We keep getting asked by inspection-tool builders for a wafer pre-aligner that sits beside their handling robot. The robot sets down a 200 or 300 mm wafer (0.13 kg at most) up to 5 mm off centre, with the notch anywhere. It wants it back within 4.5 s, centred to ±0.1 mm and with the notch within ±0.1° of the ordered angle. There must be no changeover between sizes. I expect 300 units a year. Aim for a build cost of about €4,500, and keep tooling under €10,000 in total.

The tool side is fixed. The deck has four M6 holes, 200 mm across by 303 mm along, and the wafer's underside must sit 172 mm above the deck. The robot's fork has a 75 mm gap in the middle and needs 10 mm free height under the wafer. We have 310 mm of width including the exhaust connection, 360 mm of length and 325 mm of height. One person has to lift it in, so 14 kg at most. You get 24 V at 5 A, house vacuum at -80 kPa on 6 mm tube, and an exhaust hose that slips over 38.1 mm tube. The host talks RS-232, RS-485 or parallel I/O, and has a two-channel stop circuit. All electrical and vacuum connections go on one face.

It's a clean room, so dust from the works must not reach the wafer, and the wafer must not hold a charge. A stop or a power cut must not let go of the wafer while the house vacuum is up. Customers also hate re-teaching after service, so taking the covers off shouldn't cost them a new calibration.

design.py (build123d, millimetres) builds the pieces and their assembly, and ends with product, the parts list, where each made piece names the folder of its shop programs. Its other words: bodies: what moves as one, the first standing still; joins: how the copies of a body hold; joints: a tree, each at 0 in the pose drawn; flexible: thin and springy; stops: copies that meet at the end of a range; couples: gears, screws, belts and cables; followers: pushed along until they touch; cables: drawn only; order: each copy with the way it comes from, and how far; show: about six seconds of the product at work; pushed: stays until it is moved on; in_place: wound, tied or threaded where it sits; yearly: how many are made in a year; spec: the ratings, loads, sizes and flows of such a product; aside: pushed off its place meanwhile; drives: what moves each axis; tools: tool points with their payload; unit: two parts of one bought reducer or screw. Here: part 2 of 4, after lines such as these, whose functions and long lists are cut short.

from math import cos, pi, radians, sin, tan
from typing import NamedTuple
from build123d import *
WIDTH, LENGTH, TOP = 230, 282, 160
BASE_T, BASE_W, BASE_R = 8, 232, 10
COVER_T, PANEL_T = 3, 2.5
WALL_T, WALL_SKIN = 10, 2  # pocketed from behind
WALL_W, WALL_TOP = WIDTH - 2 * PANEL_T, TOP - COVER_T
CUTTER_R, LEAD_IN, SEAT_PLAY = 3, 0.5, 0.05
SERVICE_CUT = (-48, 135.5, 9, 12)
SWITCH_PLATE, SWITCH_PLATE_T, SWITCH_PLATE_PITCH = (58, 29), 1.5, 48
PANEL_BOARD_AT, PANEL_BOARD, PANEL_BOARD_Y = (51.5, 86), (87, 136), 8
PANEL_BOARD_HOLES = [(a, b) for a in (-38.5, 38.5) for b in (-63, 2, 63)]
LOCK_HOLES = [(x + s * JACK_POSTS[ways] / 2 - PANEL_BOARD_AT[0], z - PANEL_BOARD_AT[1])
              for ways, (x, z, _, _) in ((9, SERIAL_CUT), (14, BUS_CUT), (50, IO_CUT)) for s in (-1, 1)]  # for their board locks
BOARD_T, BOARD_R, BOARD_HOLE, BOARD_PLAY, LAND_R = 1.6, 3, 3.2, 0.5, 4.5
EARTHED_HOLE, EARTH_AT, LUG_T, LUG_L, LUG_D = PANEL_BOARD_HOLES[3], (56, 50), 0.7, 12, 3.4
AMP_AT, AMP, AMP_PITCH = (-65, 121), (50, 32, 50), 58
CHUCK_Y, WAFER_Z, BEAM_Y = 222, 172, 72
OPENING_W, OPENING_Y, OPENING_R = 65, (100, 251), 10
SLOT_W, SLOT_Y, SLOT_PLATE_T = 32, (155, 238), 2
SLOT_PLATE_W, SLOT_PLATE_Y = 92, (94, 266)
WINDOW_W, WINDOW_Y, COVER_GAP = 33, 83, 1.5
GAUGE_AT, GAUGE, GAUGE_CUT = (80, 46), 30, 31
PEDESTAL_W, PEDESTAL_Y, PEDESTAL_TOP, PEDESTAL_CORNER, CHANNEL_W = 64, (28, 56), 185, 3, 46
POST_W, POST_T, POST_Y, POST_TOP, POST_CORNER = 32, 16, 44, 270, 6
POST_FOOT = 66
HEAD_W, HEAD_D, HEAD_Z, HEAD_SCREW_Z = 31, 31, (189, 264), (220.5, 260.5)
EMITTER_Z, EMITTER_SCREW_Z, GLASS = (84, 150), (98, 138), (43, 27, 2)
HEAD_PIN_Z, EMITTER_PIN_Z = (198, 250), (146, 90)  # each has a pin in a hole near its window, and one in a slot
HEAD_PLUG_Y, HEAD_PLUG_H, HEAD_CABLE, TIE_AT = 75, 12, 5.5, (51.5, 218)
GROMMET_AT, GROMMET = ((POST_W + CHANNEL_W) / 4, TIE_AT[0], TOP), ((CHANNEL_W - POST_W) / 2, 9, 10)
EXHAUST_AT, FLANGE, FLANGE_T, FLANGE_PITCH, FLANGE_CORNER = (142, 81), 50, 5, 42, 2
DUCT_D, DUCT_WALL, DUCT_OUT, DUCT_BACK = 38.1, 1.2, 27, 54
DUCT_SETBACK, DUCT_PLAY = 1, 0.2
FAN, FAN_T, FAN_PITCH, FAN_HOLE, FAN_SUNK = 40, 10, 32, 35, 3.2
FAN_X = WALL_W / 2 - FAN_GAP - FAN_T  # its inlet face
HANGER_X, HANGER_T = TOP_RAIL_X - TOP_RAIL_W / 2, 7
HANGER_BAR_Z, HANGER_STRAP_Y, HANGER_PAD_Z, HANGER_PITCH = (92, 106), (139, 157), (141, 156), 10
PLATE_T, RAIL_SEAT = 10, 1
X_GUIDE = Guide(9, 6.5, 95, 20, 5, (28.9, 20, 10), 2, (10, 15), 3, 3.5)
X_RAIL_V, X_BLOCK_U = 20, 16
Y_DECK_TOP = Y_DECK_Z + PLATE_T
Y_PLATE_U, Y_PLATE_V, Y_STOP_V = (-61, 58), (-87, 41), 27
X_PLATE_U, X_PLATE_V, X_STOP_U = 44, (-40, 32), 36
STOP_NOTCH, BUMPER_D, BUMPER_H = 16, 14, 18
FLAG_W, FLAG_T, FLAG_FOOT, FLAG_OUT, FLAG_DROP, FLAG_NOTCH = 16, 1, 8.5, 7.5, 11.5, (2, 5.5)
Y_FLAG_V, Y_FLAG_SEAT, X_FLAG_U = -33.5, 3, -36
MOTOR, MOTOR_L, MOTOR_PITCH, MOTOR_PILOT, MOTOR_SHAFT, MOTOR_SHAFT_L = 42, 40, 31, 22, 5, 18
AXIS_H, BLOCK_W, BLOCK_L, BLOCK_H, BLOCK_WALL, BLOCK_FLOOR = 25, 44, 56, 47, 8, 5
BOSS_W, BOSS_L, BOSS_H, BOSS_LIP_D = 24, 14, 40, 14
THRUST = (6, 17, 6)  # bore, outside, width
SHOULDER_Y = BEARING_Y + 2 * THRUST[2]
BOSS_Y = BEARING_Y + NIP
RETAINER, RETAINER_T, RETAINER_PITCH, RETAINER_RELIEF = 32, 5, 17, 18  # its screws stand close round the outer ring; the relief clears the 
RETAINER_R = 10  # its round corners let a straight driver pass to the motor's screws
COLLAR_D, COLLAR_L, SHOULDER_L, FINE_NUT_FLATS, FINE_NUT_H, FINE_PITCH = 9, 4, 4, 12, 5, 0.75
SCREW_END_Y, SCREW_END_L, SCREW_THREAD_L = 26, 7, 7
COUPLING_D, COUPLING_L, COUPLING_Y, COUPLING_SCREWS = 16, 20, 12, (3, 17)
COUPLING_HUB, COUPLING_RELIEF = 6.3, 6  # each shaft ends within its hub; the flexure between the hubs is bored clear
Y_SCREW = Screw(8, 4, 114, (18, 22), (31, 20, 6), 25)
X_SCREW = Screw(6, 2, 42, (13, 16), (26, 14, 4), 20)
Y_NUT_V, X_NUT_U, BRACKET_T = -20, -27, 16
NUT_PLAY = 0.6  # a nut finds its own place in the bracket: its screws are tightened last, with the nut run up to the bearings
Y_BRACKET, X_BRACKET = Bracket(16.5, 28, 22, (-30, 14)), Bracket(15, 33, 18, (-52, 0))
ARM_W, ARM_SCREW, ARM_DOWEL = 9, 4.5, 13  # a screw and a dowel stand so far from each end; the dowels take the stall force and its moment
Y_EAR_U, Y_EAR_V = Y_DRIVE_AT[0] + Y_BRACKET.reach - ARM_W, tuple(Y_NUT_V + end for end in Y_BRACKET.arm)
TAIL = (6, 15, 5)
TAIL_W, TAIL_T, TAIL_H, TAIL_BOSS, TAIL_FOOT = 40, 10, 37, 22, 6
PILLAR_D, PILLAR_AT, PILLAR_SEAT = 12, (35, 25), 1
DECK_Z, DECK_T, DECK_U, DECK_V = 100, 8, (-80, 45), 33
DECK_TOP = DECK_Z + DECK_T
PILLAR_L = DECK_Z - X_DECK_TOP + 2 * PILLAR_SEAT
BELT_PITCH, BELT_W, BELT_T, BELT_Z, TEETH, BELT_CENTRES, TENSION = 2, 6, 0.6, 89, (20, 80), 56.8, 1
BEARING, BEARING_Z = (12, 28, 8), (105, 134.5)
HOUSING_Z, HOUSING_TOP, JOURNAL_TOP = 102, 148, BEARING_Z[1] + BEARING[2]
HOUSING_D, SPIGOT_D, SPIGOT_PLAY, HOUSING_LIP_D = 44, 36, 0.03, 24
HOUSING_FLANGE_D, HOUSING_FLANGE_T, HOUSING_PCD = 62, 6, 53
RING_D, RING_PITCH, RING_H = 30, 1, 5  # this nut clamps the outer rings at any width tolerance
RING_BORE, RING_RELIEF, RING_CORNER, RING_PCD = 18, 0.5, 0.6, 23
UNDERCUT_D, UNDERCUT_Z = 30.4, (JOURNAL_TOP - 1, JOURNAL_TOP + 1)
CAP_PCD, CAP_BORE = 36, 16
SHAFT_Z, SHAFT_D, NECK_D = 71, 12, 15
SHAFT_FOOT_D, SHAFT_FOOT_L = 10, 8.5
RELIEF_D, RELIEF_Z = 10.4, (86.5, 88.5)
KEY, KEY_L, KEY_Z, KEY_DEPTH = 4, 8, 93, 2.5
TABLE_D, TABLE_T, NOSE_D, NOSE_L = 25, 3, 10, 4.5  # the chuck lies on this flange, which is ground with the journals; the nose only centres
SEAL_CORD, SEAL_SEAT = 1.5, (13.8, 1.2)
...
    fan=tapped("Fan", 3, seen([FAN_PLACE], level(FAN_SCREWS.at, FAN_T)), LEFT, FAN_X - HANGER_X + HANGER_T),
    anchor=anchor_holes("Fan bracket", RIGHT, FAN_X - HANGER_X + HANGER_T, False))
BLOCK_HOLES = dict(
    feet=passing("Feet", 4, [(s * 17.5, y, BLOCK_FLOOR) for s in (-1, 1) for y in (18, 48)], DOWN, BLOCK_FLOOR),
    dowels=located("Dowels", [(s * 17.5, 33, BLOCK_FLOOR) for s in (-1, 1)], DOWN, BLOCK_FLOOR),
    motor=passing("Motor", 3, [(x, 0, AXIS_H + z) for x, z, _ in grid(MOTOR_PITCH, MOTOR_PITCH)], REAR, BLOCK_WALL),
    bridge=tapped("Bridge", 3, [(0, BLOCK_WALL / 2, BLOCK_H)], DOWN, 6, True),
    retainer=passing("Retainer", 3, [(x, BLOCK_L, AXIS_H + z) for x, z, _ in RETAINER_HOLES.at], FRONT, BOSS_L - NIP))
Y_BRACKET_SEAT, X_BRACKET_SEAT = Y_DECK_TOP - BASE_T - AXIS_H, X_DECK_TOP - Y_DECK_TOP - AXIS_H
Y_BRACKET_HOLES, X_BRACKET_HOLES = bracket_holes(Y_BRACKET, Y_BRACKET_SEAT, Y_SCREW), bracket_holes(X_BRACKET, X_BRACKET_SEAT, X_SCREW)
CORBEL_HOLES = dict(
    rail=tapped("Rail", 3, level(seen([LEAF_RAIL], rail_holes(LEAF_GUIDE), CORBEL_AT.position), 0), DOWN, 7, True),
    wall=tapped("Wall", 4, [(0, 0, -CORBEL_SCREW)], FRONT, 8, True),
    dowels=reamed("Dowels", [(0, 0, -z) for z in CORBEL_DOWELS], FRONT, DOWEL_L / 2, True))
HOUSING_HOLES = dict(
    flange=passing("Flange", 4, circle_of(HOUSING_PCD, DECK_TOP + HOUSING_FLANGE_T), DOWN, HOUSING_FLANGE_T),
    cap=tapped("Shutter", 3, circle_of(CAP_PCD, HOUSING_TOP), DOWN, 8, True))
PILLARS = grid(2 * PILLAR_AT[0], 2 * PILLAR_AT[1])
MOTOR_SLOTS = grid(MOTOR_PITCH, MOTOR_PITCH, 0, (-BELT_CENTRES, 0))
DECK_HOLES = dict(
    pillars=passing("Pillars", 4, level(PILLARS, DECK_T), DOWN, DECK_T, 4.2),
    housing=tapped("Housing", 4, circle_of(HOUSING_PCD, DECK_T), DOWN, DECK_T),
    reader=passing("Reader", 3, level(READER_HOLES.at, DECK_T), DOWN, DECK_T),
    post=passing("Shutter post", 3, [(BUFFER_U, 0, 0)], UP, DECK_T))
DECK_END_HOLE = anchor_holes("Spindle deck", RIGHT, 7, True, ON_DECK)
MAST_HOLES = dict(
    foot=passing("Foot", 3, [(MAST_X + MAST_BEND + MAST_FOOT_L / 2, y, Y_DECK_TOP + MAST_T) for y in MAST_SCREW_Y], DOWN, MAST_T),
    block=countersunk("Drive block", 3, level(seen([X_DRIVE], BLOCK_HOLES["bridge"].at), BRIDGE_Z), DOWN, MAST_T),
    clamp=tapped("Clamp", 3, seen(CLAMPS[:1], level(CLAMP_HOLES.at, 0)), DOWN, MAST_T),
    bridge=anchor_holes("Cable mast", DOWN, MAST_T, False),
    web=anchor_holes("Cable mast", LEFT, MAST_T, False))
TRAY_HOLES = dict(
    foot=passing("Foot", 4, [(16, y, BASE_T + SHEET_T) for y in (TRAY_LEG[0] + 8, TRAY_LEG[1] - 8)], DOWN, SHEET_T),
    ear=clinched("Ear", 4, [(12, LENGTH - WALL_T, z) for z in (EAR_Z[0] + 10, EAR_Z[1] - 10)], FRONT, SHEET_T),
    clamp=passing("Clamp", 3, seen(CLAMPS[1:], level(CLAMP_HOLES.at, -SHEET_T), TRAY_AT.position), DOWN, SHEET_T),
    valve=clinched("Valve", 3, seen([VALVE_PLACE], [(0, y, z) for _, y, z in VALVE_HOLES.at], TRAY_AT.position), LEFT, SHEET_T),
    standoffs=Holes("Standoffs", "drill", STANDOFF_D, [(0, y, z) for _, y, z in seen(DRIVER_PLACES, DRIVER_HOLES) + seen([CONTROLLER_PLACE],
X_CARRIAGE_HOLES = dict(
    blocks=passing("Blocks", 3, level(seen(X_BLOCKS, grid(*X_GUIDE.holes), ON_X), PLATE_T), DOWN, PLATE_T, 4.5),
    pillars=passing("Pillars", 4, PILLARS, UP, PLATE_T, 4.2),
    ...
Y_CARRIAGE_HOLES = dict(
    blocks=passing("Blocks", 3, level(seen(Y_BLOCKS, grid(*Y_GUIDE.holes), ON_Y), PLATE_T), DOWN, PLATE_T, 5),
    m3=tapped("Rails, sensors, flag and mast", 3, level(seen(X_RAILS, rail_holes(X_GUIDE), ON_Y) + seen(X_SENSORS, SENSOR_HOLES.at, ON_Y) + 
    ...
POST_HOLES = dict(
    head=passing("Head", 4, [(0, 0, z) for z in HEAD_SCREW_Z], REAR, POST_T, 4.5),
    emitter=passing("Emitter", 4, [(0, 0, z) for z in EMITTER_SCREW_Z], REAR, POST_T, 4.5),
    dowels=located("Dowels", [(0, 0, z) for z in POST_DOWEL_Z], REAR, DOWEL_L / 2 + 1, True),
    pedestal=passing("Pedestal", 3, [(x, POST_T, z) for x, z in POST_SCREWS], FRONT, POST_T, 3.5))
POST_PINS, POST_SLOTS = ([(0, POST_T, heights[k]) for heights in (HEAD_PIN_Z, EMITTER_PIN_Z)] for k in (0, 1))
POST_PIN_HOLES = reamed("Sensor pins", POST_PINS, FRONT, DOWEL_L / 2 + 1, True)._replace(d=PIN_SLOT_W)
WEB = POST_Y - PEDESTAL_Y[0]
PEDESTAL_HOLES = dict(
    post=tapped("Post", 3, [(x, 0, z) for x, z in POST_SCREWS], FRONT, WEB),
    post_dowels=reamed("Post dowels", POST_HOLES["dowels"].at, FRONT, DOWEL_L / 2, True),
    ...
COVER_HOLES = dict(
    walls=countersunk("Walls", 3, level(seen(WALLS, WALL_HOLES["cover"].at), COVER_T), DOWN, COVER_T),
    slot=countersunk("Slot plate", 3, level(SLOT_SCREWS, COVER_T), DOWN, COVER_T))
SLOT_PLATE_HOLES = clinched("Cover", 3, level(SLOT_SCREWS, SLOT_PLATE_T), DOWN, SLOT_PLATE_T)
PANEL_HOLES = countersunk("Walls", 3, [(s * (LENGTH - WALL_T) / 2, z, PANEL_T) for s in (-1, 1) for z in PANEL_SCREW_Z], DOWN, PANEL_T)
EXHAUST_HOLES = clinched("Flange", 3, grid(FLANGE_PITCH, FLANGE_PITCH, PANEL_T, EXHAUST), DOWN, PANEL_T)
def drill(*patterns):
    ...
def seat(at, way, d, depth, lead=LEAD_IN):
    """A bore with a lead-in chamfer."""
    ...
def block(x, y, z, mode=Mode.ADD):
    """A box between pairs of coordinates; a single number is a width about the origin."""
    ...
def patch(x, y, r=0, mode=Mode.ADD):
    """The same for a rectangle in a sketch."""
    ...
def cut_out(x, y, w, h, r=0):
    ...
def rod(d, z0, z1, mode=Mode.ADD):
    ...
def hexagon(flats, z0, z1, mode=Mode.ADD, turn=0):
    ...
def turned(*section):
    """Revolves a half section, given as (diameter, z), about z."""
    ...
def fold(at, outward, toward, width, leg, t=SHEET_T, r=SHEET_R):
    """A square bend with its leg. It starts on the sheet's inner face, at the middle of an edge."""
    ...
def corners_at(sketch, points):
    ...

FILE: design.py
def make_fan_bracket():
    """A strap from the rail, and a bar that is cut back to the fan's bore."""
    with BuildPart() as p:
        with BuildSketch(Plane.YZ.offset(HANGER_X)) as s:
            patch((EXHAUST_AT[0] - FAN / 2, EXHAUST_AT[0] + FAN / 2), HANGER_BAR_Z)
            patch(HANGER_STRAP_Y, (HANGER_BAR_Z[1], HANGER_PAD_Z[1]))
            fillet(corners_at(s, [(y, HANGER_BAR_Z[1]) for y in HANGER_STRAP_Y]), CUTTER_R + 1.25)
            with Locations(EXHAUST_AT):
                Circle(FAN / 2 - 1, mode=Mode.SUBTRACT)
        extrude(amount=-HANGER_T)
        block((FAN_X, HANGER_X), (0, LENGTH), (HANGER_BAR_Z[0], HANGER_PAD_Z[0]), Mode.SUBTRACT)
        drill(*HANGER_HOLES.values())
    return p.part


def make_top_cover():
    with BuildPart() as p:
        with BuildSketch():
            patch(WIDTH, (0, LENGTH), 0.5)
        extrude(amount=COVER_T)
        with BuildSketch() as openings:
            patch(PEDESTAL_W + 2 * COVER_GAP, (PEDESTAL_Y[0] - COVER_GAP, PEDESTAL_Y[1] + COVER_GAP))
            patch(WINDOW_W, (POST_Y, WINDOW_Y))
            fillet(openings.vertices(), CUTTER_R)
            patch(OPENING_W, OPENING_Y, OPENING_R)
            cut_out(*GAUGE_AT, GAUGE_CUT, GAUGE_CUT, 0.5)
        extrude(amount=COVER_T, mode=Mode.SUBTRACT)
        drill(*COVER_HOLES.values())
    return p.part


def side_panel():
    with BuildSketch() as s:
        patch(LENGTH, (BASE_T, WALL_TOP), 0.5)
    extrude(s.sketch, PANEL_T)
    drill(PANEL_HOLES)


def make_right_panel():
    with BuildPart() as p:
        side_panel()
        with Locations(EXHAUST):
            Hole(FAN_HOLE / 2)
        drill(EXHAUST_HOLES)
    return p.part


def make_left_panel():
    with BuildPart() as p:
        side_panel()
    return p.part


def make_slot_plate():
    with BuildPart() as p:
        with BuildSketch():
            patch(SLOT_PLATE_W, SLOT_PLATE_Y, CUTTER_R)
            patch(SLOT_W, SLOT_Y, CUTTER_R, Mode.SUBTRACT)
        extrude(amount=SLOT_PLATE_T)
        drill(SLOT_PLATE_HOLES)
    return p.part


def make_shutter():
    with BuildPart() as p:
        with BuildSketch():
            patch(SHUTTER_W, SHUTTER_V, CUTTER_R)
            Circle(CAP_BORE / 2, mode=Mode.SUBTRACT)
        extrude(amount=SHUTTER_T)
        block(SHUTTER_W, (SHUTTER_V[0], SHUTTER_TONGUE[0]), (0, SHUTTER_T - SHUTTER_TONGUE[1]), Mode.SUBTRACT)  # passes over the emitter
        block(SHUTTER_W, (SHUTTER_TAIL[0], SHUTTER_V[1]), (SHUTTER_TAIL[1], SHUTTER_T), Mode.SUBTRACT)  # passes under the leaf
        drill(*SHUTTER_HOLES)
    return p.part


def leaf_outline():
    with BuildSketch() as s:
        patch((LEAF_X[0], PAD_X[1]), (0, LEAF_L))
        patch(LEAF_ARM_X, (FINGERS[0][0], 0))
        fillet(corners_at(s, [(x, 0) for x in LEAF_ARM_X]), CUTTER_R + 1.25)
    return s.sketch


def make_rear_shutter():
    """A leaf, cranked down to the pad on its guide block; an arm with two fingers reaches forward from the pad."""
    across, front, top = (LEAF_X[0], PAD_X[1]), FINGERS[0][0], LEAF_Z + LEAF_T
    with BuildPart() as p:
        extrude(Plane.XY.offset(FINGER_Z) * leaf_outline(), top - FINGER_Z)
        for along in ((FINGERS[0][1], FINGERS[1][0]), (FINGERS[1][1], LEAF_L)):
            block(across, along, (FINGER_Z, PAD_Z[0]), Mode.SUBTRACT)
        block((LEAF_X[0], PAD_X[0]), (front, LEAF_L), (FINGER_Z, LEAF_Z), Mode.SUBTRACT)
        block(across, (front, 0), (PAD_Z[1], top), Mode.SUBTRACT)
        block((LEAF_X[1], PAD_X[1]), (0, LEAF_L), (PAD_Z[1], top), Mode.SUBTRACT)
        drill(LEAF_HOLES)
    return p.part


def make_shutter_bracket():  # its lip and the rear wall keep the block on its rail
    with BuildPart() as p:
        block(CORBEL_W, (-CORBEL_L - CORBEL_LIP[0], 0), (-CORBEL_H, 0))
        block(CORBEL_W, (-CORBEL_L - CORBEL_LIP[0], -CORBEL_L), (0, CORBEL_LIP[1]))
        drill(*CORBEL_HOLES.values())
    return p.part


def make_switch_plate():
    with BuildPart() as p:
        with BuildSketch():
            patch(*SWITCH_PLATE, 1)
        extrude(amount=SWITCH_PLATE_T)
        drill(SWITCH_PLATE_HOLES)
    return p.part


def make_pedestal():
    with BuildPart() as p:
        with BuildSketch(Plane.XY.offset(BASE_T)) as s:
            patch(PEDESTAL_W, (-WEB, PEDESTAL_Y[1] - POST_Y))
            chamfer(s.vertices(), PEDESTAL_CORNER)
            patch(CHANNEL_W, (0, POST_T), mode=Mode.SUBTRACT)
        extrude(amount=PEDESTAL_TOP - BASE_T)
        drill(*PEDESTAL_HOLES.values())
    return p.part


def make_sensor_post():
    with BuildPart() as p:
        with BuildSketch(Plane.XZ) as s:
            patch(POST_W, (POST_FOOT, POST_TOP))
            chamfer(s.vertices().group_by(Axis.Y)[-1], POST_CORNER)
        extrude(amount=-POST_T)
        with BuildSketch(Plane.XZ.offset(-POST_T)):
            with Locations(*[(x, z) for x, _, z in POST_SLOTS]):
                SlotOverall(PIN_SLOT_L, PIN_SLOT_W, rotation=90)
        extrude(amount=POST_PIN_HOLES.depth, mode=Mode.SUBTRACT)
        drill(*POST_HOLES.values(), POST_PIN_HOLES)
    return p.part


def make_exhaust_flange():
    with BuildPart() as p:
        with BuildSketch() as s:
            Rectangle(FLANGE, FLANGE)
            chamfer(s.vertices(), FLANGE_CORNER)
            Circle((DUCT_D + DUCT_PLAY) / 2, mode=Mode.SUBTRACT)
        extrude(amount=FLANGE_T)
        drill(FLANGE_HOLES)
    return p.part


def mitred_tube(length):
    """Tube along z from its square end; the mitre's short side is at +x."""
    with BuildPart() as p:
        rod(DUCT_D, 0, length + DUCT_D)
        rod(DUCT_D - 2 * DUCT_WALL, 0, length + DUCT_D, Mode.SUBTRACT)
        split(bisect_by=Plane((0, 0, length), z_dir=(1, 0, 1)), keep=Keep.BOTTOM)
    return p.part


def make_exhaust_stub():
    return mitred_tube(DUCT_OUT - DUCT_SETBACK)


def make_exhaust_spout():
    return mitred_tube(DUCT_BACK)


# ---------------------------------------------------------------- slides
def make_y_carriage():
    (left, right), (front, rear) = Y_PLATE_U, Y_PLATE_V
    with BuildPart() as p:
        with BuildSketch() as s:
            patch(Y_PLATE_U, Y_PLATE_V)
            patch((Y_EAR_U, left), Y_EAR_V)
            patch(STOP_NOTCH, (Y_STOP_V, rear), mode=Mode.SUBTRACT)
            fillet(s.vertices(), CUTTER_R + 1.25)
        extrude(amount=PLATE_T)
        with BuildSketch(Plane.XY.offset(PLATE_T)):  # rail seats
            for v in (-X_RAIL_V, X_RAIL_V):
                cut_out(0, v, X_GUIDE.length + 2 * CUTTER_R + 1, X_GUIDE.w + SEAT_PLAY, CUTTER_R + 0.5)
        extrude(amount=-RAIL_SEAT, mode=Mode.SUBTRACT)
        with BuildSketch(Plane.XY.offset(PLATE_T)):  # the flag's seat
            cut_out(right, Y_FLAG_V, 2 * (FLAG_FOOT + CUTTER_R + 0.5), FLAG_W + 0.2, CUTTER_R + 0.5)
        extrude(amount=-Y_FLAG_SEAT, mode=Mode.SUBTRACT)
        drill(*Y_CARRIAGE_HOLES.values())
    return p.part


def make_x_carriage():
    with BuildPart() as p:
        with BuildSketch() as s:
            patch(2 * X_PLATE_U, X_PLATE_V)
            for side in (-1, 1):
                patch((side * X_STOP_U, side * X_PLATE_U), STOP_NOTCH, mode=Mode.SUBTRACT)
            fillet(s.vertices().filter_by(lambda v: abs(v.X) < X_PLATE_U), CUTTER_R + 1.25)
            fillet(s.vertices().filter_by(lambda v: abs(abs(v.X) - X_PLATE_U) < 1e-6), 2)
        extrude(amount=PLATE_T)
        for at in level(PILLARS, PLATE_T):
            seat(at, DOWN, PILLAR_D + SEAT_PLAY, PILLAR_SEAT, 0.3)
        drill(*X_CARRIAGE_HOLES.values())
    return p.part


def make_drive_block():
    with BuildPart() as p:
        block(BLOCK_W, (0, BLOCK_L), (0, BLOCK_FLOOR))
        block(BLOCK_W, (0, BLOCK_WALL), (0, BLOCK_H))
        block(BOSS_W, (BOSS_Y, BLOCK_L), (0, BOSS_H))
        seat((0, 0, AXIS_H), REAR, MOTOR_PILOT, BLOCK_WALL)
        seat((0, BOSS_Y, AXIS_H), REAR, BOSS_LIP_D, BOSS_L)
        seat((0, BOSS_Y, AXIS_H), REAR, THRUST[1], SHOULDER_Y - BOSS_Y)
        drill(*BLOCK_HOLES.values())
    return p.part


def make_bearing_retainer():
    with BuildPart() as p:
        with BuildSketch():
            patch(RETAINER, RETAINER, RETAINER_R)
        extrude(amount=RETAINER_T)
        drill(RETAINER_BORE, RETAINER_HOLES)
    return p.part


def sleeve(outside, bore, length, lead=0.3):
    with BuildPart() as p:
        rod(outside, 0, length)
        rod(bore, 0, length, Mode.SUBTRACT)
        chamfer(p.edges().filter_by(GeomType.CIRCLE).filter_by(lambda e: e.radius > outside / 2 - 0.01), lead)
    return p.part


def make_screw_collar():
    return sleeve(COLLAR_D, THRUST[0] + SPACER_PLAY, COLLAR_L)


def make_tail_block():
    with BuildPart() as p:
        block(TAIL_W, TAIL_T, (0, TAIL_FOOT))
        block(TAIL_BOSS, TAIL_T, (0, TAIL_H))
        seat((0, TAIL_T / 2, AXIS_H), FRONT, TAIL[1], TAIL_T)
        drill(TAIL_HOLES)
    return p.part


def nut_bracket(b, foot_z, screw, holes):
    with BuildPart() as p:
        block((-b.half, b.reach), (-BRACKET_T, 0), b.height)
        block((b.half, b.reach), (-BRACKET_T, 0), (-b.height / 2, foot_z), Mode.SUBTRACT)
        block((b.reach - ARM_W, b.reach), b.arm, (foot_z, b.height / 2))
        seat((0, 0, 0), FRONT, screw.nut[0] + NUT_PLAY, BRACKET_T)
        drill(*holes.values())
    return p.part


def make_y_nut_bracket():
    return nut_bracket(Y_BRACKET, Y_BRACKET_SEAT, Y_SCREW, Y_BRACKET_HOLES)


def make_x_nut_bracket():
    return nut_bracket(X_BRACKET, X_BRACKET_SEAT, X_SCREW, X_BRACKET_HOLES)


def make_flag():
    """Its ends trip the limit sensors; its notch marks home."""
    start = FLAG_OUT - 1.5 * FLAG_T
    with BuildPart() as p:
        block(FLAG_W, (-FLAG_FOOT, start), (0, FLAG_T))
        fold((0, start, 0), REAR, DOWN, FLAG_W, FLAG_DROP - FLAG_T, FLAG_T, FLAG_T)
        block(FLAG_NOTCH[0], (start, 2 * start), (-FLAG_DROP, FLAG_NOTCH[1] - FLAG_DROP), Mode.SUBTRACT)
        drill(FLAG_HOLES)
    return p.part


# ---------------------------------------------------------------- spindle
def round_post(d, length, holes):
    with BuildPart() as p:
        rod(d, 0, length)
        chamfer(p.edges().filter_by(GeomType.CIRCLE), 0.3)
        drill(*holes)
    return p.part


def make_pillar():
    return round_post(PILLAR_D, PILLAR_L, PILLAR_HOLES)


def make_shutter_post():
    return round_post(BUFFER_POST_D, BUFFER_POST_L, BUFFER_POST_HOLES)


def make_spindle_deck():
    with BuildPart() as p:
        with BuildSketch() as s:
            patch(2 * DECK_U[1], 2 * DECK_V)
            patch(DECK_U, MOTOR)
            fillet(s.vertices(), CUTTER_R + 1.25)
            with Locations((-BELT_CENTRES, 0)):  # the motor slides to tension the belt
                SlotCenterToCenter(2 * TENSION, MOTOR_PILOT + 0.1, mode=Mode.SUBTRACT)
            with Locations(*MOTOR_SLOTS):
                SlotCenterToCenter(2 * TENSION, CLEARANCE[3], mode=Mode.SUBTRACT)
        extrude(amount=DECK_T)
        seat((0, 0, DECK_T), DOWN, SPIGOT_D + SPIGOT_PLAY, DECK_T)
        for at in PILLARS:
            seat(at, UP, PILLAR_D + SEAT_PLAY, PILLAR_SEAT, 0.3)
        drill(*DECK_HOLES.values(), DECK_END_HOLE)
    return p.part

def make_spindle_housing():
    flange_top, c = DECK_TOP + HOUSING_FLANGE_T, LEAD_IN
    with BuildPart() as p:
        turned((HOUSING_LIP_D, HOUSING_Z), (SPIGOT_D - 2 * c, HOUSING_Z), (SPIGOT_D, HOUSING_Z + c), (SPIGOT_D, DECK_TOP), (HOUSING_FLANGE_D, DECK_TOP),
               (HOUSING_FLANGE_D, flange_top), (HOUSING_D, flange_top), (HOUSING_D, HOUSING_TOP), (HOUSING_LIP_D, HOUSING_TOP))
        rod(RING_D, UNDERCUT_Z[1], HOUSING_TOP, Mode.SUBTRACT)  # M30 x 1
        rod(UNDERCUT_D, *UNDERCUT_Z, Mode.SUBTRACT)
        seat((0, 0, UNDERCUT_Z[0]), DOWN, BEARING[1], UNDERCUT_Z[0] - BEARING_Z[0], 0.3)
        drill(*HOUSING_HOLES.values())
    return p.part


def make_ring_nut():  # M30 x 1
    with BuildPart() as p:
        rod(RING_D, 0, RING_H)
        chamfer(p.edges().filter_by(GeomType.CIRCLE), RING_CORNER)
        rod(RING_BORE, 0, RING_H, Mode.SUBTRACT)
        rod(HOUSING_LIP_D, 0, RING_RELIEF, Mode.SUBTRACT)  # it bears on the outer ring only
        drill(RING_HOLES)
    return p.part


def make_union_fork():  # keeps the union from turning; without it the belt passes under the union
    with BuildPart() as p:
        with BuildSketch() as s:
            patch(FORK_W, FORK_V)
            patch(UNION + 2 * UNION_PLAY, (FORK_V[0], UNION / 2 + 1), mode=Mode.SUBTRACT)
            fillet(s.vertices(), 1.5)
        extrude(amount=FORK_T)
        drill(FORK_HOLES)
    return p.part


SHAFT_THREAD_Z = SHAFT_Z + SHAFT_FOOT_L


def make_spindle_shaft():
    c = LEAD_IN
    with BuildPart() as p:
        turned((0, SHAFT_Z), (SHAFT_FOOT_D - 2 * c, SHAFT_Z), (SHAFT_FOOT_D, SHAFT_Z + c), (SHAFT_FOOT_D, SHAFT_THREAD_Z),
               (RELIEF_D, SHAFT_THREAD_Z), (SHAFT_D, SHAFT_THREAD_Z + (SHAFT_D - RELIEF_D) / 2),  # M12 x 1
               (SHAFT_D, RELIEF_Z[0]), (RELIEF_D, RELIEF_Z[0]), (RELIEF_D, RELIEF_Z[1]), (SHAFT_D, RELIEF_Z[1]),
               (SHAFT_D, JOURNAL_TOP), (NECK_D, JOURNAL_TOP), (NECK_D, TABLE_Z), (TABLE_D, TABLE_Z), (TABLE_D, CHUCK_Z),
               (NOSE_D, CHUCK_Z), (NOSE_D, SHAFT_TOP - c), (NOSE_D - 2 * c, SHAFT_TOP), (0, SHAFT_TOP))
        rod(TAP_DRILL[5], SHAFT_Z, SHAFT_TOP, Mode.SUBTRACT)
        drill(UNION_THREAD, DRAW_THREAD, PIN_SEAT)
        with BuildSketch(Plane.XZ.offset(SHAFT_D / 2 - KEY_DEPTH)):  # keyseat to DIN 6885
            with Locations((0, KEY_Z)):
                SlotOverall(KEY_L, KEY, rotation=90)
        extrude(amount=KEY, mode=Mode.SUBTRACT)
    return p.part


SPACER_L = BEARING_Z[1] - BEARING_Z[0] - BEARING[2]
PULLEY_SPACER_L = BEARING_Z[0] - PULLEY_Z - PULLEY_H
READER_SPACER_L = DECK_Z - READER_Z[1]


def make_inner_spacer():  # ground to one length with the outer one, so that the bearings keep their preload
    return sleeve(SPACER_D, SHAFT_D + SPACER_PLAY, SPACER_L)


def make_outer_spacer():
    return sleeve(BEARING[1] - SPACER_PLAY, HOUSING_LIP_D, SPACER_L)


def make_pulley_spacer():
    return sleeve(SPACER_D, SHAFT_D + SPACER_PLAY, PULLEY_SPACER_L)


def make_reader_spacer():
    return round_post(READER_SPACER_D, READER_SPACER_L, READER_SPACER_HOLES)


def make_chuck():
    """The wafer lies on the lapped rim and studs; the recess between them is under vacuum."""
    face = CHUCK_HUB_L + CHUCK_T
    with BuildPart() as p:
        rod(TABLE_D, 0, CHUCK_HUB_L)
        rod(CHUCK_D, CHUCK_HUB_L, face)
        with BuildSketch(Plane.XY.offset(face)):
            Circle(CHUCK_D / 2 - CHUCK_RIM)
            for radius, count, first in STUD_RINGS:
                with PolarLocations(radius, count, first):
                    Circle(STUD_D / 2, mode=Mode.SUBTRACT)
        extrude(amount=-CHUCK_RECESS, mode=Mode.SUBTRACT)
        rod(SEAL_SEAT[0], 0, SEAL_SEAT[1], Mode.SUBTRACT)
        seat((0, 0, SEAL_SEAT[1]), UP, NOSE_D + CHUCK_PLAY, CHUCK_SOCKET - SEAL_SEAT[1], 0.3)
        drill(DRAW_HOLE, PIN_HOLE)
    return p.part


def make_chuck_screw():
    (head, top), (key, depth) = DRAW_HEAD, DRAW_SOCKET
    with BuildPart() as p:
        turned((DRAW_BORE, -DRAW_L), (DRAW_D - 2 * LEAD_IN, -DRAW_L), (DRAW_D, LEAD_IN - DRAW_L), (DRAW_D, 0), (head, 0), (head, top), (DRAW_BORE, top))
        seat((0, 0, top), DOWN, key, depth, (CHUCK_PORT - key) / 2)
        hexagon(key, top - depth, top, Mode.SUBTRACT)
    return p.part


# ---------------------------------------------------------------- electrics
TRAY_WEB = [(TRAY_LEG[0], BASE_T + BEND), (TRAY_LEG[1], BASE_T + BEND), (TRAY_LEG[1], TRAY_WAIST), (TRAY_SKIRT[0], TRAY_WAIST), TRAY_SKIRT, (TRAY_BACK, TRAY_SKIRT[1]),
            (TRAY_BACK, TRAY_TOP), (TRAY_SHOULDER[0], TRAY_TOP), TRAY_SHOULDER, (TRAY_LEG[0], TRAY_SHOULDER[1])]
MAST_LOW, MAST_HIGH = Y_DECK_TOP + MAST_BEND, BRIDGE_Z - MAST_BEND  # where its bends start
MAST_WEB = [(MAST_FOOT_Y[0], MAST_LOW), (MAST_FOOT_Y[1], MAST_LOW), (MAST_FOOT_Y[1], MAST_LOW + 5), (BRIDGE_Y[1], MAST_HIGH - 14), (BRIDGE_Y[1], MAST_HIGH),
            (BRIDGE_Y[0], MAST_HIGH), (BRIDGE_Y[0], MAST_HIGH - 4), (MAST_FOOT_Y[0], MAST_LOW + 14)]


def web(outline):
    """An upright sheet with round corners, but for those at its foot."""
    with BuildSketch() as s:
        Polygon(*outline, align=None)
        fillet(corners_at(s, outline[2:]), CUTTER_R)
    return s.sketch


def make_board_tray():
    with BuildPart() as p:
        extrude(Plane.YZ * web(TRAY_WEB), SHEET_T)
        fold((SHEET_T, sum(TRAY_LEG) / 2, BASE_T + BEND), DOWN, RIGHT, TRAY_LEG[1] - TRAY_LEG[0], FOOT_L)
        fold((SHEET_T, TRAY_BACK, sum(EAR_Z) / 2), REAR, RIGHT, EAR_Z[1] - EAR_Z[0], EAR_L)
        block((0, SHEET_T), ROOF_Y, (TRAY_TOP, ROOF_Z - SHEET_R))
        fold((0, sum(ROOF_Y) / 2, ROOF_Z - SHEET_R), UP, LEFT, ROOF_Y[1] - ROOF_Y[0], ROOF_L)
        drill(*TRAY_HOLES.values())
    return p.part


def mast_web():
    with BuildSketch() as s:
        Polygon(*MAST_WEB, align=None)
        fillet(s.vertices().filter_by(lambda v: MAST_LOW + 1 < v.Y < MAST_HIGH - 1), 2)
    return s.sketch


def bridge():
    """A strip across the X drive, a pad under the clamp, and a tongue under the loop."""
    start, (left, right) = MAST_X + MAST_BEND, (LOOP_X + s * CLAMP[0] / 2 for s in (-1, 1))
    with BuildSketch() as s:
        patch((start, Y_PLATE_U[1]), BRIDGE_Y)
        patch((left, Y_PLATE_U[1]), (MOVING_MOUTH, BRIDGE_Y[0]))
        patch((left, right), (MOVING_MOUTH - CHEEK_L, MOVING_MOUTH + CLAMP[1] + 1))
        patch((LOOP_X - LOOP_W / 2 - 1, LOOP_X + LOOP_W / 2 + 1), (TONGUE_Y, MOVING_MOUTH))
        fillet(s.vertices().filter_by(lambda v: v.X > start + 1), 2)
    return s.sketch


def make_cable_mast():
    """It stands on the Y carriage, and its bridge lies on the X drive's block."""
    with BuildPart() as p:
        extrude(Plane.YZ.offset(MAST_X) * mast_web(), MAST_T)
        fold((MAST_X + MAST_T, sum(MAST_FOOT_Y) / 2, MAST_LOW), DOWN, RIGHT, MAST_FOOT_Y[1] - MAST_FOOT_Y[0], MAST_FOOT_L, MAST_T, MAST_R)
        fold((MAST_X + MAST_T, sum(BRIDGE_Y) / 2, MAST_HIGH), UP, RIGHT, BRIDGE_Y[1] - BRIDGE_Y[0], 0, MAST_T, MAST_R)
        extrude(Plane.XY.offset(BRIDGE_Z - MAST_T) * bridge(), MAST_T)
        drill(*MAST_HOLES.values())
    return p.part


def lane(k):
    """A line's middle, from the middle of the loop."""
    return sum(LANES[:k]) + LANES[k] / 2 + (k + 0.5) * LANE_GAP - LOOP_W / 2


def groove(k):
    """Its two sides, and its depth."""
    return tuple(lane(k) + s * (LANES[k] + LANE_GAP) / 2 for s in (-1, 1)), GROOVE_SHARE * LANES[k]


def clamp_outline():
    inside = LOOP_W + 2 * CHEEK_R
    with BuildSketch() as s:
        patch(CLAMP[0], (0, CLAMP[1]))
        patch(inside + 2 * CHEEK_T, (-CHEEK_L, 0))
        patch(inside, (-CHEEK_L, 0), mode=Mode.SUBTRACT)
        fillet(s.vertices().filter_by(lambda v: abs(v.Y) < 1e-6 and abs(v.X) < CLAMP[0] / 2 - 1), CHEEK_R)
        fillet(s.vertices().group_by(Axis.Y)[0], 1)
    return s.sketch


def make_cable_clamp():
    """The lines lie side by side in one stepped groove; y runs from its mouth to its rear."""
    with BuildPart() as p:
        extrude(clamp_outline(), CLAMP[2])
        for sides, depth in map(groove, range(len(LANES))):
            block(sides, (0, CLAMP[1]), (0, depth), Mode.SUBTRACT)
        drill(CLAMP_HOLES)
    return p.part


def bare_board(size, holes):
    with BuildPart() as p:
        with BuildSketch():
            patch(*size, BOARD_R)
            with Locations(*holes):
                Circle(BOARD_HOLE / 2, mode=Mode.SUBTRACT)
        extrude(amount=BOARD_T)
    return p.part


def make_panel_board():
    return bare_board(PANEL_BOARD, PANEL_BOARD_HOLES + LOCK_HOLES)


def make_controller_board():
    return bare_board(CONTROLLER, CONTROLLER_HOLES)


def make_driver_board():
    return bare_board(DRIVER, DRIVER_HOLES)


# ---------------------------------------------------------------- bought parts
def make_cap_screw(m, length):
    head, key = {2.5: (4.5, 2), 3: (5.5, 2.5), 4: (7, 3), 5: (8.5, 4)}[m]
    with BuildPart() as p:
        turned((0, -length), (0.77 * m, -length), (m, 0.12 * m - length), (m, 0), (head, 0), (head, 0.9 * m), (head - 0.18 * m, m), (0, m))
        hexagon(key, 0.45 * m, m, Mode.SUBTRACT)
    return p.part


def make_flat_screw(length):
    with BuildPart() as p:
        turned((0, -length), (2.4, -length), (3, 0.3 - length), (3, -1.86), (COUNTERSINK[3], 0), (0, 0))
        hexagon(2, -1.3, 0, Mode.SUBTRACT)
    return p.part


def make_button_screw(m, length):
    head, height, key = {3: (5.7, 1.65, 2), 6: (10.5, 3.3, 4)}[m]
    with BuildPart() as p:
        with BuildSketch(Plane.XZ):
            with BuildLine():
                Polyline((0.4 * m, height), (0, height), (0, -length), (0.38 * m, -length), (m / 2, 0.12 * m - length), (m / 2, 0), (head / 2, 0), (head / 2, 0.15 * height))
                RadiusArc((0.4 * m, height), (head / 2, 0.15 * height), 0.6 * head)
            make_face()
        revolve(axis=Axis.Z)
        hexagon(key, 0.35 * height, height, Mode.SUBTRACT)
    return p.part


def make_set_screw(m, length):
    with BuildPart() as p:
        turned((0, -length), (0.77 * m, -length), (m, 0.12 * m - length), (m, 0), (0, 0))
        hexagon(m / 2, -0.39 * length, 0, Mode.SUBTRACT)
    return p.part


def make_dowel(d=DOWEL_D, length=DOWEL_L):
    with BuildPart() as p:
        rod(d, 0, length)
        chamfer(p.edges().filter_by(GeomType.CIRCLE), d / 10)
    return p.part


def make_nut(m, flats, height):
    with BuildPart() as p:
        hexagon(flats, 0, height)
        rod(m, 0, height, Mode.SUBTRACT)
    return p.part


def make_bearing_nut():
    with BuildPart() as p:
        turned((SHAFT_D, 0), (LOCKNUT_D, 0), (LOCKNUT_D, LOCKNUT_H - 1.4), (17, LOCKNUT_H), (SHAFT_D, LOCKNUT_H))
        with PolarLocations(LOCKNUT_D / 2, 4):  # for a hook spanner
            Box(4, 3, LOCKNUT_H, align=ON_FLOOR, mode=Mode.SUBTRACT)
    return p.part


def make_earth_lug():
    with BuildPart() as p:
        rod(5.5, 0, LUG_T)
        block((0, LUG_L), 2.4, (0, LUG_T))
        with Locations(Plane((LUG_L, 0, LUG_D / 2), z_dir=LEFT)):  # crimp barrel
            rod(LUG_D, 0, 6)
        rod(3.2, 0, LUG_T, Mode.SUBTRACT)
    return p.part


def make_clinch_nut(m):
    hole, body, height = CLINCH[m]
    with BuildPart() as p:
        turned((m, -0.9), (hole, -0.9), (hole, 0), (body, 0), (body, height), (m, height))
    return p.part


def make_ring(bore, outside, width):
    with BuildPart() as p:
        rod(outside, 0, width)
        rod(bore, 0, width, Mode.SUBTRACT)
    return p.part


def make_bearing(bore, outside, width):
    """Inner ring, and outer ring with balls and shields."""
    race = bore + 0.32 * (outside - bore)
    return make_ring(bore, race, width), sleeve(outside, race + 0.6, width)


def make_e_clip():
    with BuildPart() as p:
        rod(11, 0, 0.7)
        rod(5, 0, 0.7, Mode.SUBTRACT)
        block((0, 6), 4.1, (0, 0.7), Mode.SUBTRACT)
    return p.part


def make_o_ring():
    with BuildPart() as p:
        Torus((NOSE_D + SEAL_CORD) / 2, SEAL_CORD / 2)
    return p.part


def make_key():
    with BuildPart() as p:
        with BuildSketch(Plane.XZ):
            SlotOverall(KEY_L, KEY, rotation=90)
        extrude(amount=KEY)
    return p.part


def rail_section(g, play=0):
    with BuildSketch(Plane.YZ) as s:
        patch(g.w + 2 * play, (0, g.h + play))
        with Locations(*[(side * g.w / 2, g.h - 2) for side in (-1, 1)]):
            Circle(1.1 - play, mode=Mode.SUBTRACT)
    return s.sketch


def rail_screws(g):
    return passing("Rail", 3, rail_holes(g), DOWN, g.h, g.sunk)


def make_rail(g):
    with BuildPart() as p:
        extrude(rail_section(g), g.length / 2, both=True)
        drill(rail_screws(g))
    return p.part


def block_threads(g):
    return tapped("Block", 3, grid(*g.holes, g.block[2]), DOWN, g.thread)


def make_guide_block(g):
    length, width, height = g.block
    with BuildPart() as p:
        block(length, width - 0.6, (g.gap, height - 0.4))  # end seals and return caps
        block(0.63 * length, width, (g.gap, height))
        extrude(rail_section(g, 0.03), length, both=True, mode=Mode.SUBTRACT)
        drill(block_threads(g))
    return p.part


MOTOR_THREADS = tapped("Motor", 3, grid(MOTOR_PITCH, MOTOR_PITCH), DOWN, 5)  # NEMA 17 face
MOTOR_LEAD = (0, -MOTOR / 2 - 3, 11 - MOTOR_L)


def make_motor():
    with BuildPart() as p:
        for z0, z1, corner in ((-MOTOR_L, 9 - MOTOR_L, 4), (9 - MOTOR_L, -8, 6), (-8, 0, 4)):
            with BuildSketch(Plane.XY.offset(z0)) as s:
                Rectangle(MOTOR, MOTOR)
                chamfer(s.vertices(), corner)
            extrude(amount=z1 - z0)
        rod(MOTOR_PILOT - 0.03, 0, 2)
        block(12, (-MOTOR / 2, MOTOR_LEAD[1] - 3), (2 - MOTOR_L, MOTOR_LEAD[2]))  # keyed plug
        rod(MOTOR_SHAFT + 0.06, 3 - MOTOR_L, 2, Mode.SUBTRACT)
        rod(22.3, 8.8 - MOTOR_L, -7.8, Mode.SUBTRACT)
        drill(MOTOR_THREADS)
    return p.part


def make_motor_rotor():
    with BuildPart() as p:
        rod(MOTOR_SHAFT, 3.1 - MOTOR_L, MOTOR_SHAFT_L)
        rod(22, 9 - MOTOR_L, -8)
        block((2, 3), 5, (MOTOR_SHAFT_L - 15, MOTOR_SHAFT_L), Mode.SUBTRACT)
    return p.part


COUPLING_THREADS = tapped("Clamp", 2.5, [(5, -0.5, z) for z in COUPLING_SCREWS], FRONT, 5.5)
COUPLING_HOLES = Holes("Clamp", "drill", CLEARANCE[2.5], [(5, COUPLING_D / 2, z) for z in COUPLING_SCREWS], FRONT, COUPLING_D / 2, False, 4.7, 5)


def make_coupling():
    with BuildPart() as p:
        rod(COUPLING_D, 0, COUPLING_L)
        rod(MOTOR_SHAFT, 0, COUPLING_L, Mode.SUBTRACT)
        rod(COUPLING_RELIEF, COUPLING_HUB, COUPLING_L - COUPLING_HUB, Mode.SUBTRACT)
        for z, side in ((COUPLING_HUB, 1), (8.8, -1), (11.2, -1), (COUPLING_L - COUPLING_HUB, 1)):  # flexure slits
            block((-3.5 * side, 9 * side), 2 * COUPLING_D, (z - 0.3, z + 0.3), Mode.SUBTRACT)
        for ends in ((0, COUPLING_HUB), (COUPLING_L - COUPLING_HUB, COUPLING_L)):  # clamp slits
            block((0, COUPLING_D), 1, ends, Mode.SUBTRACT)
        drill(COUPLING_HOLES, COUPLING_THREADS._replace(depth=COUPLING_D / 2))
    return p.part


def make_ball_screw(screw, tail=False):
    """z counts from the motor's face."""
    start, end = SHOULDER_Y + SHOULDER_L, SHOULDER_Y + SHOULDER_L + screw.length
    with BuildPart() as p:
        rod(MOTOR_SHAFT, SCREW_END_Y, SHOULDER_Y)
        rod(THRUST[0], SCREW_END_Y + SCREW_END_L, SHOULDER_Y)
        rod(COLLAR_D, SHOULDER_Y, start)
        rod(screw.d, start, end)
        if tail:
            groove = end + TAIL[2] + 0.1
            rod(TAIL[0], end, groove)
            rod(5, groove, groove + 0.75)
            rod(TAIL[0], groove + 0.75, groove + 3)
        ends = p.edges().filter_by(GeomType.CIRCLE).sort_by(Axis.Z)
        chamfer([ends[0], ends[-1]], 0.3)
    return p.part


def nut_holes(screw):
    return passing("Flange", 3, [(s * screw.pitch / 2, 0, screw.flange[2]) for s in (-1, 1)], DOWN, screw.flange[2])


def make_ball_nut(screw):
    across, flats, thick = screw.flange
    with BuildPart() as p:
        rod(across, 0, thick)
        block(across, flats, (0, thick), Mode.INTERSECT)
        rod(screw.nut[0], -screw.nut[1], 0)
        rod(screw.d + 0.06, -screw.nut[1], thick, Mode.SUBTRACT)
        drill(nut_holes(screw))
    return p.part


def tip_d(teeth):
    return teeth * BELT_PITCH / pi - 0.51


def toothed(teeth, z0, z1):
    with BuildSketch(Plane.XY.offset(z0)) as s:
        Circle(tip_d(teeth) / 2)
        with PolarLocations(tip_d(teeth) / 2 - 0.2, teeth):
            Circle(0.56, mode=Mode.SUBTRACT)
    extrude(s.sketch, z1 - z0)


def make_spindle_pulley():
    with BuildPart() as p:
        toothed(TEETH[1], 0, PULLEY_H - 1.5)
        rod(22, 0, PULLEY_H)
        rod(SHAFT_D, 0, PULLEY_H, Mode.SUBTRACT)
        block(KEY, (0, -SHAFT_D / 2 - 1.8), (0, PULLEY_H), Mode.SUBTRACT)
    return p.part


MOTOR_PULLEY_HUB = 5.5  # it points toward the motor
MOTOR_PULLEY_Z = DECK_TOP - BELT_Z - BELT_W - 1.5 - MOTOR_PULLEY_HUB  # from the motor's face
MOTOR_PULLEY_THREAD = tapped("Set screw", 3, [(7, 0, 3.8)], LEFT, 5)


def make_motor_pulley():
    hub = MOTOR_PULLEY_HUB
    with BuildPart() as p:
        rod(14, 0, hub)
        rod(16, hub, hub + 1)
        toothed(TEETH[0], hub + 1, hub + BELT_W + 2)
        rod(16, hub + BELT_W + 2, hub + BELT_W + 3)
        rod(MOTOR_SHAFT, 0, hub + BELT_W + 3, Mode.SUBTRACT)
        drill(MOTOR_PULLEY_THREAD)
    return p.part


def make_belt():
    """Its back."""
    def loop(more, mode):
        small, large = (tip_d(n) / 2 + more for n in TEETH)
        nx = (small - large) / BELT_CENTRES
        ny = (1 - nx * nx) ** 0.5
        with BuildSketch() as s:
            Circle(large)
            with Locations((-BELT_CENTRES, 0)):
                Circle(small)
            Polygon((large * nx, large * ny), (small * nx - BELT_CENTRES, small * ny), (small * nx - BELT_CENTRES, -small * ny), (large * nx, -large * ny), align=None)
        extrude(s.sketch, BELT_W, mode=mode)

    with BuildPart() as p:
        loop(BELT_T + 0.01, Mode.ADD)
        loop(0.01, Mode.SUBTRACT)
    return p.part


DISC_THREAD = tapped("Set screw", 3, [(0, -9, DISC_Z + 4.5)], REAR, 4.5)


def make_code_disc():
    with BuildPart() as p:
        rod(DISC_D, DISC_Z, DISC_Z + DISC_T)
        rod(18, DISC_Z, SHAFT_THREAD_Z)
        rod(SHAFT_FOOT_D, DISC_Z, SHAFT_THREAD_Z, Mode.SUBTRACT)
        drill(DISC_THREAD)
    return p.part


READER_LEAD = (READER_U[1] - 13, 0, READER_Z[0] - 4)


def make_encoder_reader():
    with BuildPart() as p:
        block(READER_U, READER_W, READER_Z)
        block((0, DISC_D / 2 + 2), READER_W, (DISC_Z - 0.6, DISC_Z + DISC_T + 0.6), Mode.SUBTRACT)
        block((READER_LEAD[0], READER_LEAD[0] + 9), 10, (READER_LEAD[2] - 3, READER_Z[0]))  # keyed angle plug
        drill(READER_HOLES)
    return p.part


def push_in(at, way, length, tube=4, d=9):
    """A one-touch socket with its release collar."""
    with Locations(Plane(at, z_dir=way)):
        rod(d, 0, length - 2)
        rod(tube + 2, length - 2, length - 1)
        rod(d - 0.5, length - 1, length)
        rod(tube + 0.1, length - 8, length, Mode.SUBTRACT)
        rod(2.5, 0, length, Mode.SUBTRACT)


UNION_PORT = (-16, 0, UNION_PORT_Z)


def make_union_body():
    with BuildPart() as p:
        with BuildSketch(Plane.XY.offset(UNION_Z[0])):
            patch(UNION, UNION, CUTTER_R)
        extrude(amount=UNION_Z[1] - UNION_Z[0])
        push_in((0, 0, UNION_PORT_Z), LEFT, -UNION_PORT[0])
        rod(2.5, UNION_PORT_Z - 1.5, UNION_Z[1], Mode.SUBTRACT)
        rod(5.04, UNION_PORT_Z + 2, UNION_Z[1], Mode.SUBTRACT)
        rod(8.04, UNION_Z[1] - 5.02, UNION_Z[1] - 1.98, Mode.SUBTRACT)
    return p.part


def make_union_rotor():
    with BuildPart() as p:
        rod(5, UNION_PORT_Z + 2.1, SHAFT_Z + 4.5)
        rod(8, UNION_Z[1] - 5, UNION_Z[1] - 2)
        hexagon(8, UNION_Z[1] + 0.5, SHAFT_Z)
        rod(2.5, UNION_PORT_Z, SHAFT_Z + 4.5, Mode.SUBTRACT)
    return p.part


SENSOR_LEAD = (0, 8.7, 3)


def make_photo_sensor():
    with BuildPart() as p:
        block(6, 13.4, (0, 12))
        block(6, 6, (6, 12), Mode.SUBTRACT)
        block((3, 9), 13.4, (0, 2))
        with Locations(Plane(SENSOR_LEAD, z_dir=FRONT)):
            rod(3.4, 0, 2)
        drill(SENSOR_HOLES._replace(d=3.2))
    return p.part


def make_bumper():
    with BuildPart() as p:
        rod(BUMPER_D, 0, BUMPER_H)
        drill(BUMPER_HOLES)
    return p.part


def make_shutter_buffer():
    with BuildPart() as p:
        rod(BUFFER_D, 0, BUFFER_H)
        fillet(p.edges().group_by(Axis.Z)[-1], 0.5)
        rod(3, -BUFFER_STUD, 0)
    return p.part


def sensor_threads(heights):
    return tapped("Post", 4, [(0, 0, z) for z in heights], REAR, 6)


HEAD_Y = POST_Y + POST_T


def sensor_pins(heights):
    return Holes("Pins", "drill", DOWEL_D, [(0, 0, z) for z in heights], REAR, DOWEL_L / 2)


def sensor_case(heights, screws, pins, window_z):
    block(HEAD_W, (0, HEAD_D), heights)
    block(8, (1.5, WINDOW_Y - HEAD_Y), (window_z - 0.8, window_z + 0.8), Mode.SUBTRACT)  # the glass lies in this recess
    drill(sensor_threads(screws), sensor_pins(pins))


def make_sensor_head():
    with BuildPart() as p:
        sensor_case(HEAD_Z, HEAD_SCREW_Z, HEAD_PIN_Z, HEAD_Z[0])
        block(HEAD_W, (HEAD_D - 7.3, HEAD_D - 7), (HEAD_Z[1] - 0.3, HEAD_Z[1]), Mode.SUBTRACT)  # seam of its lid
        for side in (-1, 1):
            drill(Holes("Side", "drill", 3, [(side * HEAD_W / 2, 3.5, HEAD_Z[1] - 4.5)], (-side, 0, 0), 5))
    return p.part


def make_head_plug():
    with BuildPart() as p:
        with BuildSketch():
            patch(17, 15, 1.5)
        extrude(amount=4.5)
        chamfer(p.edges().group_by(Axis.Z)[-1], 0.6)
        block(12, (-7.5, -6.9), (2, 2.8), Mode.SUBTRACT)  # slit under its catch
        for s in (-1, 1):
            block(tuple(s * x for x in (5.2, 6)), (-7.5, -5.5), (2, 4.5), Mode.SUBTRACT)
            block((s * 8.1, s * 8.5), 9, (1, 3.2), Mode.SUBTRACT)  # grips
        turned((0, 4), (8, 4), (8.8, HEAD_PLUG_H), (0, HEAD_PLUG_H))
    return p.part


def make_sensor_emitter():
    with BuildPart() as p:
        sensor_case(EMITTER_Z, EMITTER_SCREW_Z, EMITTER_PIN_Z, EMITTER_Z[1])
        with Locations((0, BEAM_Y - HEAD_Y)):
            rod(7, EMITTER_Z[0] - 5, EMITTER_Z[0])
    return p.part


def make_sensor_window():
    with BuildPart() as p:
        block(GLASS[0], (0.5, 0.5 + GLASS[1]), (-GLASS[2], 0))
    return p.part


AMP_PORTS = dict(head=(15, AMP[1], 13), emitter=(2, AMP[1], 13), signal=(-14, AMP[1], -12))


def make_amplifier():
    x, z = SERVICE_CUT[0] - AMP_AT[0], SERVICE_CUT[1] - AMP_AT[1]
    with BuildPart() as p:
        block(AMP[0], (0, AMP[1] - 3), AMP[2])
        block(AMP_PITCH + 8, (0, 3), 10)
        block((x - 6, x + 6), (WALL_SKIN + 1 - WALL_T, 0), (z - 7, z + 7))
        block((x - 3.5, x + 3.5), (WALL_SKIN - WALL_T, -1), (z - 4.5, z + 4.5), Mode.SUBTRACT)
        with Locations(*[Plane(at, z_dir=FRONT) for at in AMP_PORTS.values()]):
            rod(10, 0, 3)
        drill(AMP_HOLES)
    return p.part


TIE_CABLE = 7.2  # the cable's middle, off the post


def make_tie_mount():
    """z points away from the post, y up."""
    with BuildPart() as p:
        with BuildSketch():
            patch(13, 15, 1.5)
        extrude(amount=1.2)
        block(7, 13, (0, 4))
        block(7, 3.6, (1.2, 2.8), Mode.SUBTRACT)
    return p.part


def make_cable_tie():
    with BuildPart() as p:
        with BuildSketch(Plane.XZ):
            patch(9.2, (1.8, TIE_CABLE + 4.2), 2)
            patch((-5.5, -0.5), (TIE_CABLE + 3.2, TIE_CABLE + 6.5), 1)
            patch(7.2, (2.8, TIE_CABLE + 3.2), 0.2, Mode.SUBTRACT)
        extrude(amount=1.7, both=True)
    return p.part


def make_tie_anchor():
    """z points out of the piece that carries it, y from its tie to its screw."""
    with BuildPart() as p:
        block(ANCHOR[0], (-ANCHOR_SCREW / 2, ANCHOR[1] - ANCHOR_SCREW / 2), (0, ANCHOR[2]))
        with BuildSketch(Plane.XZ):  # the tie's way round the neck
            patch(ANCHOR[0], (TIE_Z - TIE_T - 0.3, ANCHOR[2]))
            patch(ANCHOR_NECK, (TIE_Z, ANCHOR[2]), 0.5, Mode.SUBTRACT)
        extrude(amount=TIE_W / 2 + 0.3, both=True, mode=Mode.SUBTRACT)
        drill(ANCHOR_HOLE)
    return p.part


def make_harness_tie(w, h):  # pulled tight round the anchor's neck and its bundle
    top = ANCHOR[2] + h
    with BuildPart() as p:
        with BuildSketch(Plane.XZ):
            for more, mode in ((TIE_T, Mode.ADD), (0, Mode.SUBTRACT)):
                patch(ANCHOR_NECK + 2 * more, (TIE_Z - more, ANCHOR[2] + h / 2), 0.5 + more, mode)
                patch(w + 2 * more, (ANCHOR[2] - more, top + more), 0.49 * min(w, h) + more, mode)
            cut_out(0, top + 2, 4, 3, 0.5)  # head
        extrude(amount=TIE_W / 2, both=True)
    return p.part


def make_grommet():
    with BuildPart() as p:
        block(*GROMMET[:2], (0, GROMMET[2]))
        rod(HEAD_CABLE, 0, GROMMET[2], Mode.SUBTRACT)
    return p.part


GAUGE_PORT_Z, GAUGE_LEAD = -34, (0, 11, -24)
GAUGE_RIM, BEZEL, LID, BARB = 35, 37.5, 40, 0.3


def make_pressure_switch():
    with BuildPart() as p:
        block(GAUGE, GAUGE, (-20, 0))
        block(GAUGE_RIM - 2 * BARB, GAUGE_RIM, (0, 1))
        block(GAUGE_RIM, GAUGE_RIM, (1, 4.4))
        block(28, 27, (0, 5))
        block(23, (-2, 9), (4.6, 5), Mode.SUBTRACT)  # display
        with BuildSketch(Plane.XY.offset(5)):  # keys
            with Locations(*[(x, -8) for x in (-8.5, 0, 8.5)]):
                RectangleRounded(6.5, 5, 2)
        extrude(amount=0.5)
        hexagon(12, GAUGE_PORT_Z, -20)
        block(10, (8.5, 13.5), (GAUGE_LEAD[2], -20))  # keyed plug
        rod(5, GAUGE_PORT_Z, GAUGE_PORT_Z + 6, Mode.SUBTRACT)
    return p.part


def make_switch_bezel():
    with BuildPart() as p:
        with BuildSketch():
            patch(BEZEL, BEZEL, 2)
            patch(28, 27, mode=Mode.SUBTRACT)
        extrude(amount=5.6)
        block(GAUGE_RIM, GAUGE_RIM, (0, 4.4), Mode.SUBTRACT)
        for s in (-1, 1):  # its own barbs, and the grooves for the lid's
            block((s * GAUGE_RIM / 2, s * (GAUGE_RIM / 2 - BARB)), 8, (0.3, 1))
            block(9, (s * BEZEL / 2, s * (BEZEL / 2 - BARB)), (0, 1), Mode.SUBTRACT)
    return p.part

def make_switch_lid():
    with BuildPart() as p:
        with BuildSketch():
            patch(LID, LID, 3)
        extrude(amount=7)
        fillet(p.edges().group_by(Axis.Z)[-1], 0.8)
        with BuildSketch():
            patch(BEZEL, BEZEL, 2)
        extrude(amount=5.8, mode=Mode.SUBTRACT)
        for s in (-1, 1):
            block(8, (s * BEZEL / 2, s * (BEZEL / 2 - BARB)), (0.3, 1))
        block(17, (-21.2, -19.5), (3, 4.5))  # finger lip
        for x in (-13, 13):  # knuckles
            with Locations(Plane((x, LID / 2, 5.2), z_dir=RIGHT)):
                rod(2.2, -2.5, 2.5)
        with Locations(*[(x, -19.4, 0) for x in (-13, 13)]):  # reliefs beside the catch
            Box(5, 2, 3.5, align=ON_FLOOR, mode=Mode.SUBTRACT)
    return p.part


def make_switch_holder():
    with BuildPart() as p:
        block(35, 35, (-COVER_T - 6, -COVER_T))
        block(GAUGE, GAUGE, (-COVER_T - 6, -COVER_T), Mode.SUBTRACT)
    return p.part


def make_latch_header(ways, height, latch):
    """Shrouded ribbon header to MIL-C-83503; z points away from the board."""
    row = ways // 2
    length, mouth = 2.54 * row + 19, 2.54 * row + 5.2
    with BuildPart() as p:
        block(length, 9, (0, height))
        block(mouth, 6.4, (height - 7, height), Mode.SUBTRACT)
        block(4.2, (0, 5), (height - 6, height), Mode.SUBTRACT)  # key
        with Locations((0, 0, height - 7)):
            with GridLocations(2.54, 2.54, row, 2):
                Box(0.64, 0.64, 6, align=ON_FLOOR)
        for s in (-1, 1):
            with BuildSketch(Plane.XZ):
                inner, outer, top = mouth / 2 + 0.6, length / 2, height + latch
                Polygon(*[(s * x, z) for x, z in ((inner, height), (outer - 1.5, height), (outer - 3, top - 3), (outer, top - 1), (outer - 1, top), (inner - 1.5, top - 1), (inner - 1.5, top - 2), (inner, top - 2))][::s], align=None)
            extrude(amount=2.2, both=True)
    return p.part


def make_d_socket(flange, posts, shell, height, pins=()):
    """A D-shaped shell on a flange, between two jack posts. Each post stands on a foot that is locked and soldered in the board, at 0 V."""
    with BuildPart() as p:
        block(shell + 3, 10, (0, 5))
        with GridLocations(posts, 1, 2, 1):
            rod(5, 0, 5)
            rod(BOARD_HOLE - 0.2, -BOARD_T - 1.5, 0)
        with BuildSketch(Plane.XY.offset(5)):
            patch(flange, 12.5, 1)
        extrude(amount=0.8)
        with BuildSketch(Plane.XY.offset(5.8)) as s:
            Trapezoid(shell, height, 80, rotation=180)
            fillet(s.vertices(), 2)
        extrude(amount=6.2)
        with BuildSketch(Plane.XY.offset(6.5)) as s:
            Trapezoid(shell - 1.2, height - 1.1, 80, rotation=180)
            fillet(s.vertices(), 1.5)
        extrude(amount=5.5, mode=Mode.SUBTRACT)
        for count, y in pins:
            with Locations((0, y, 6.5)):
                with GridLocations(2.77, 1, count, 1):
                    Cylinder(0.5, 5, align=ON_FLOOR)
        if not pins:
            block(shell - 3.6, height - 3.4, (6.5, 11.5))
            block(shell - 5, 1.4, (7.5, 11.5), Mode.SUBTRACT)
        for x in (-posts / 2, posts / 2):
            with BuildSketch(Plane.XY.offset(5.8)):
                with Locations((x, 0)):
                    RegularPolygon(2.35, 6, major_radius=False, rotation=30)
                    Circle(1.3, mode=Mode.SUBTRACT)
            extrude(amount=4.8)
    return p.part
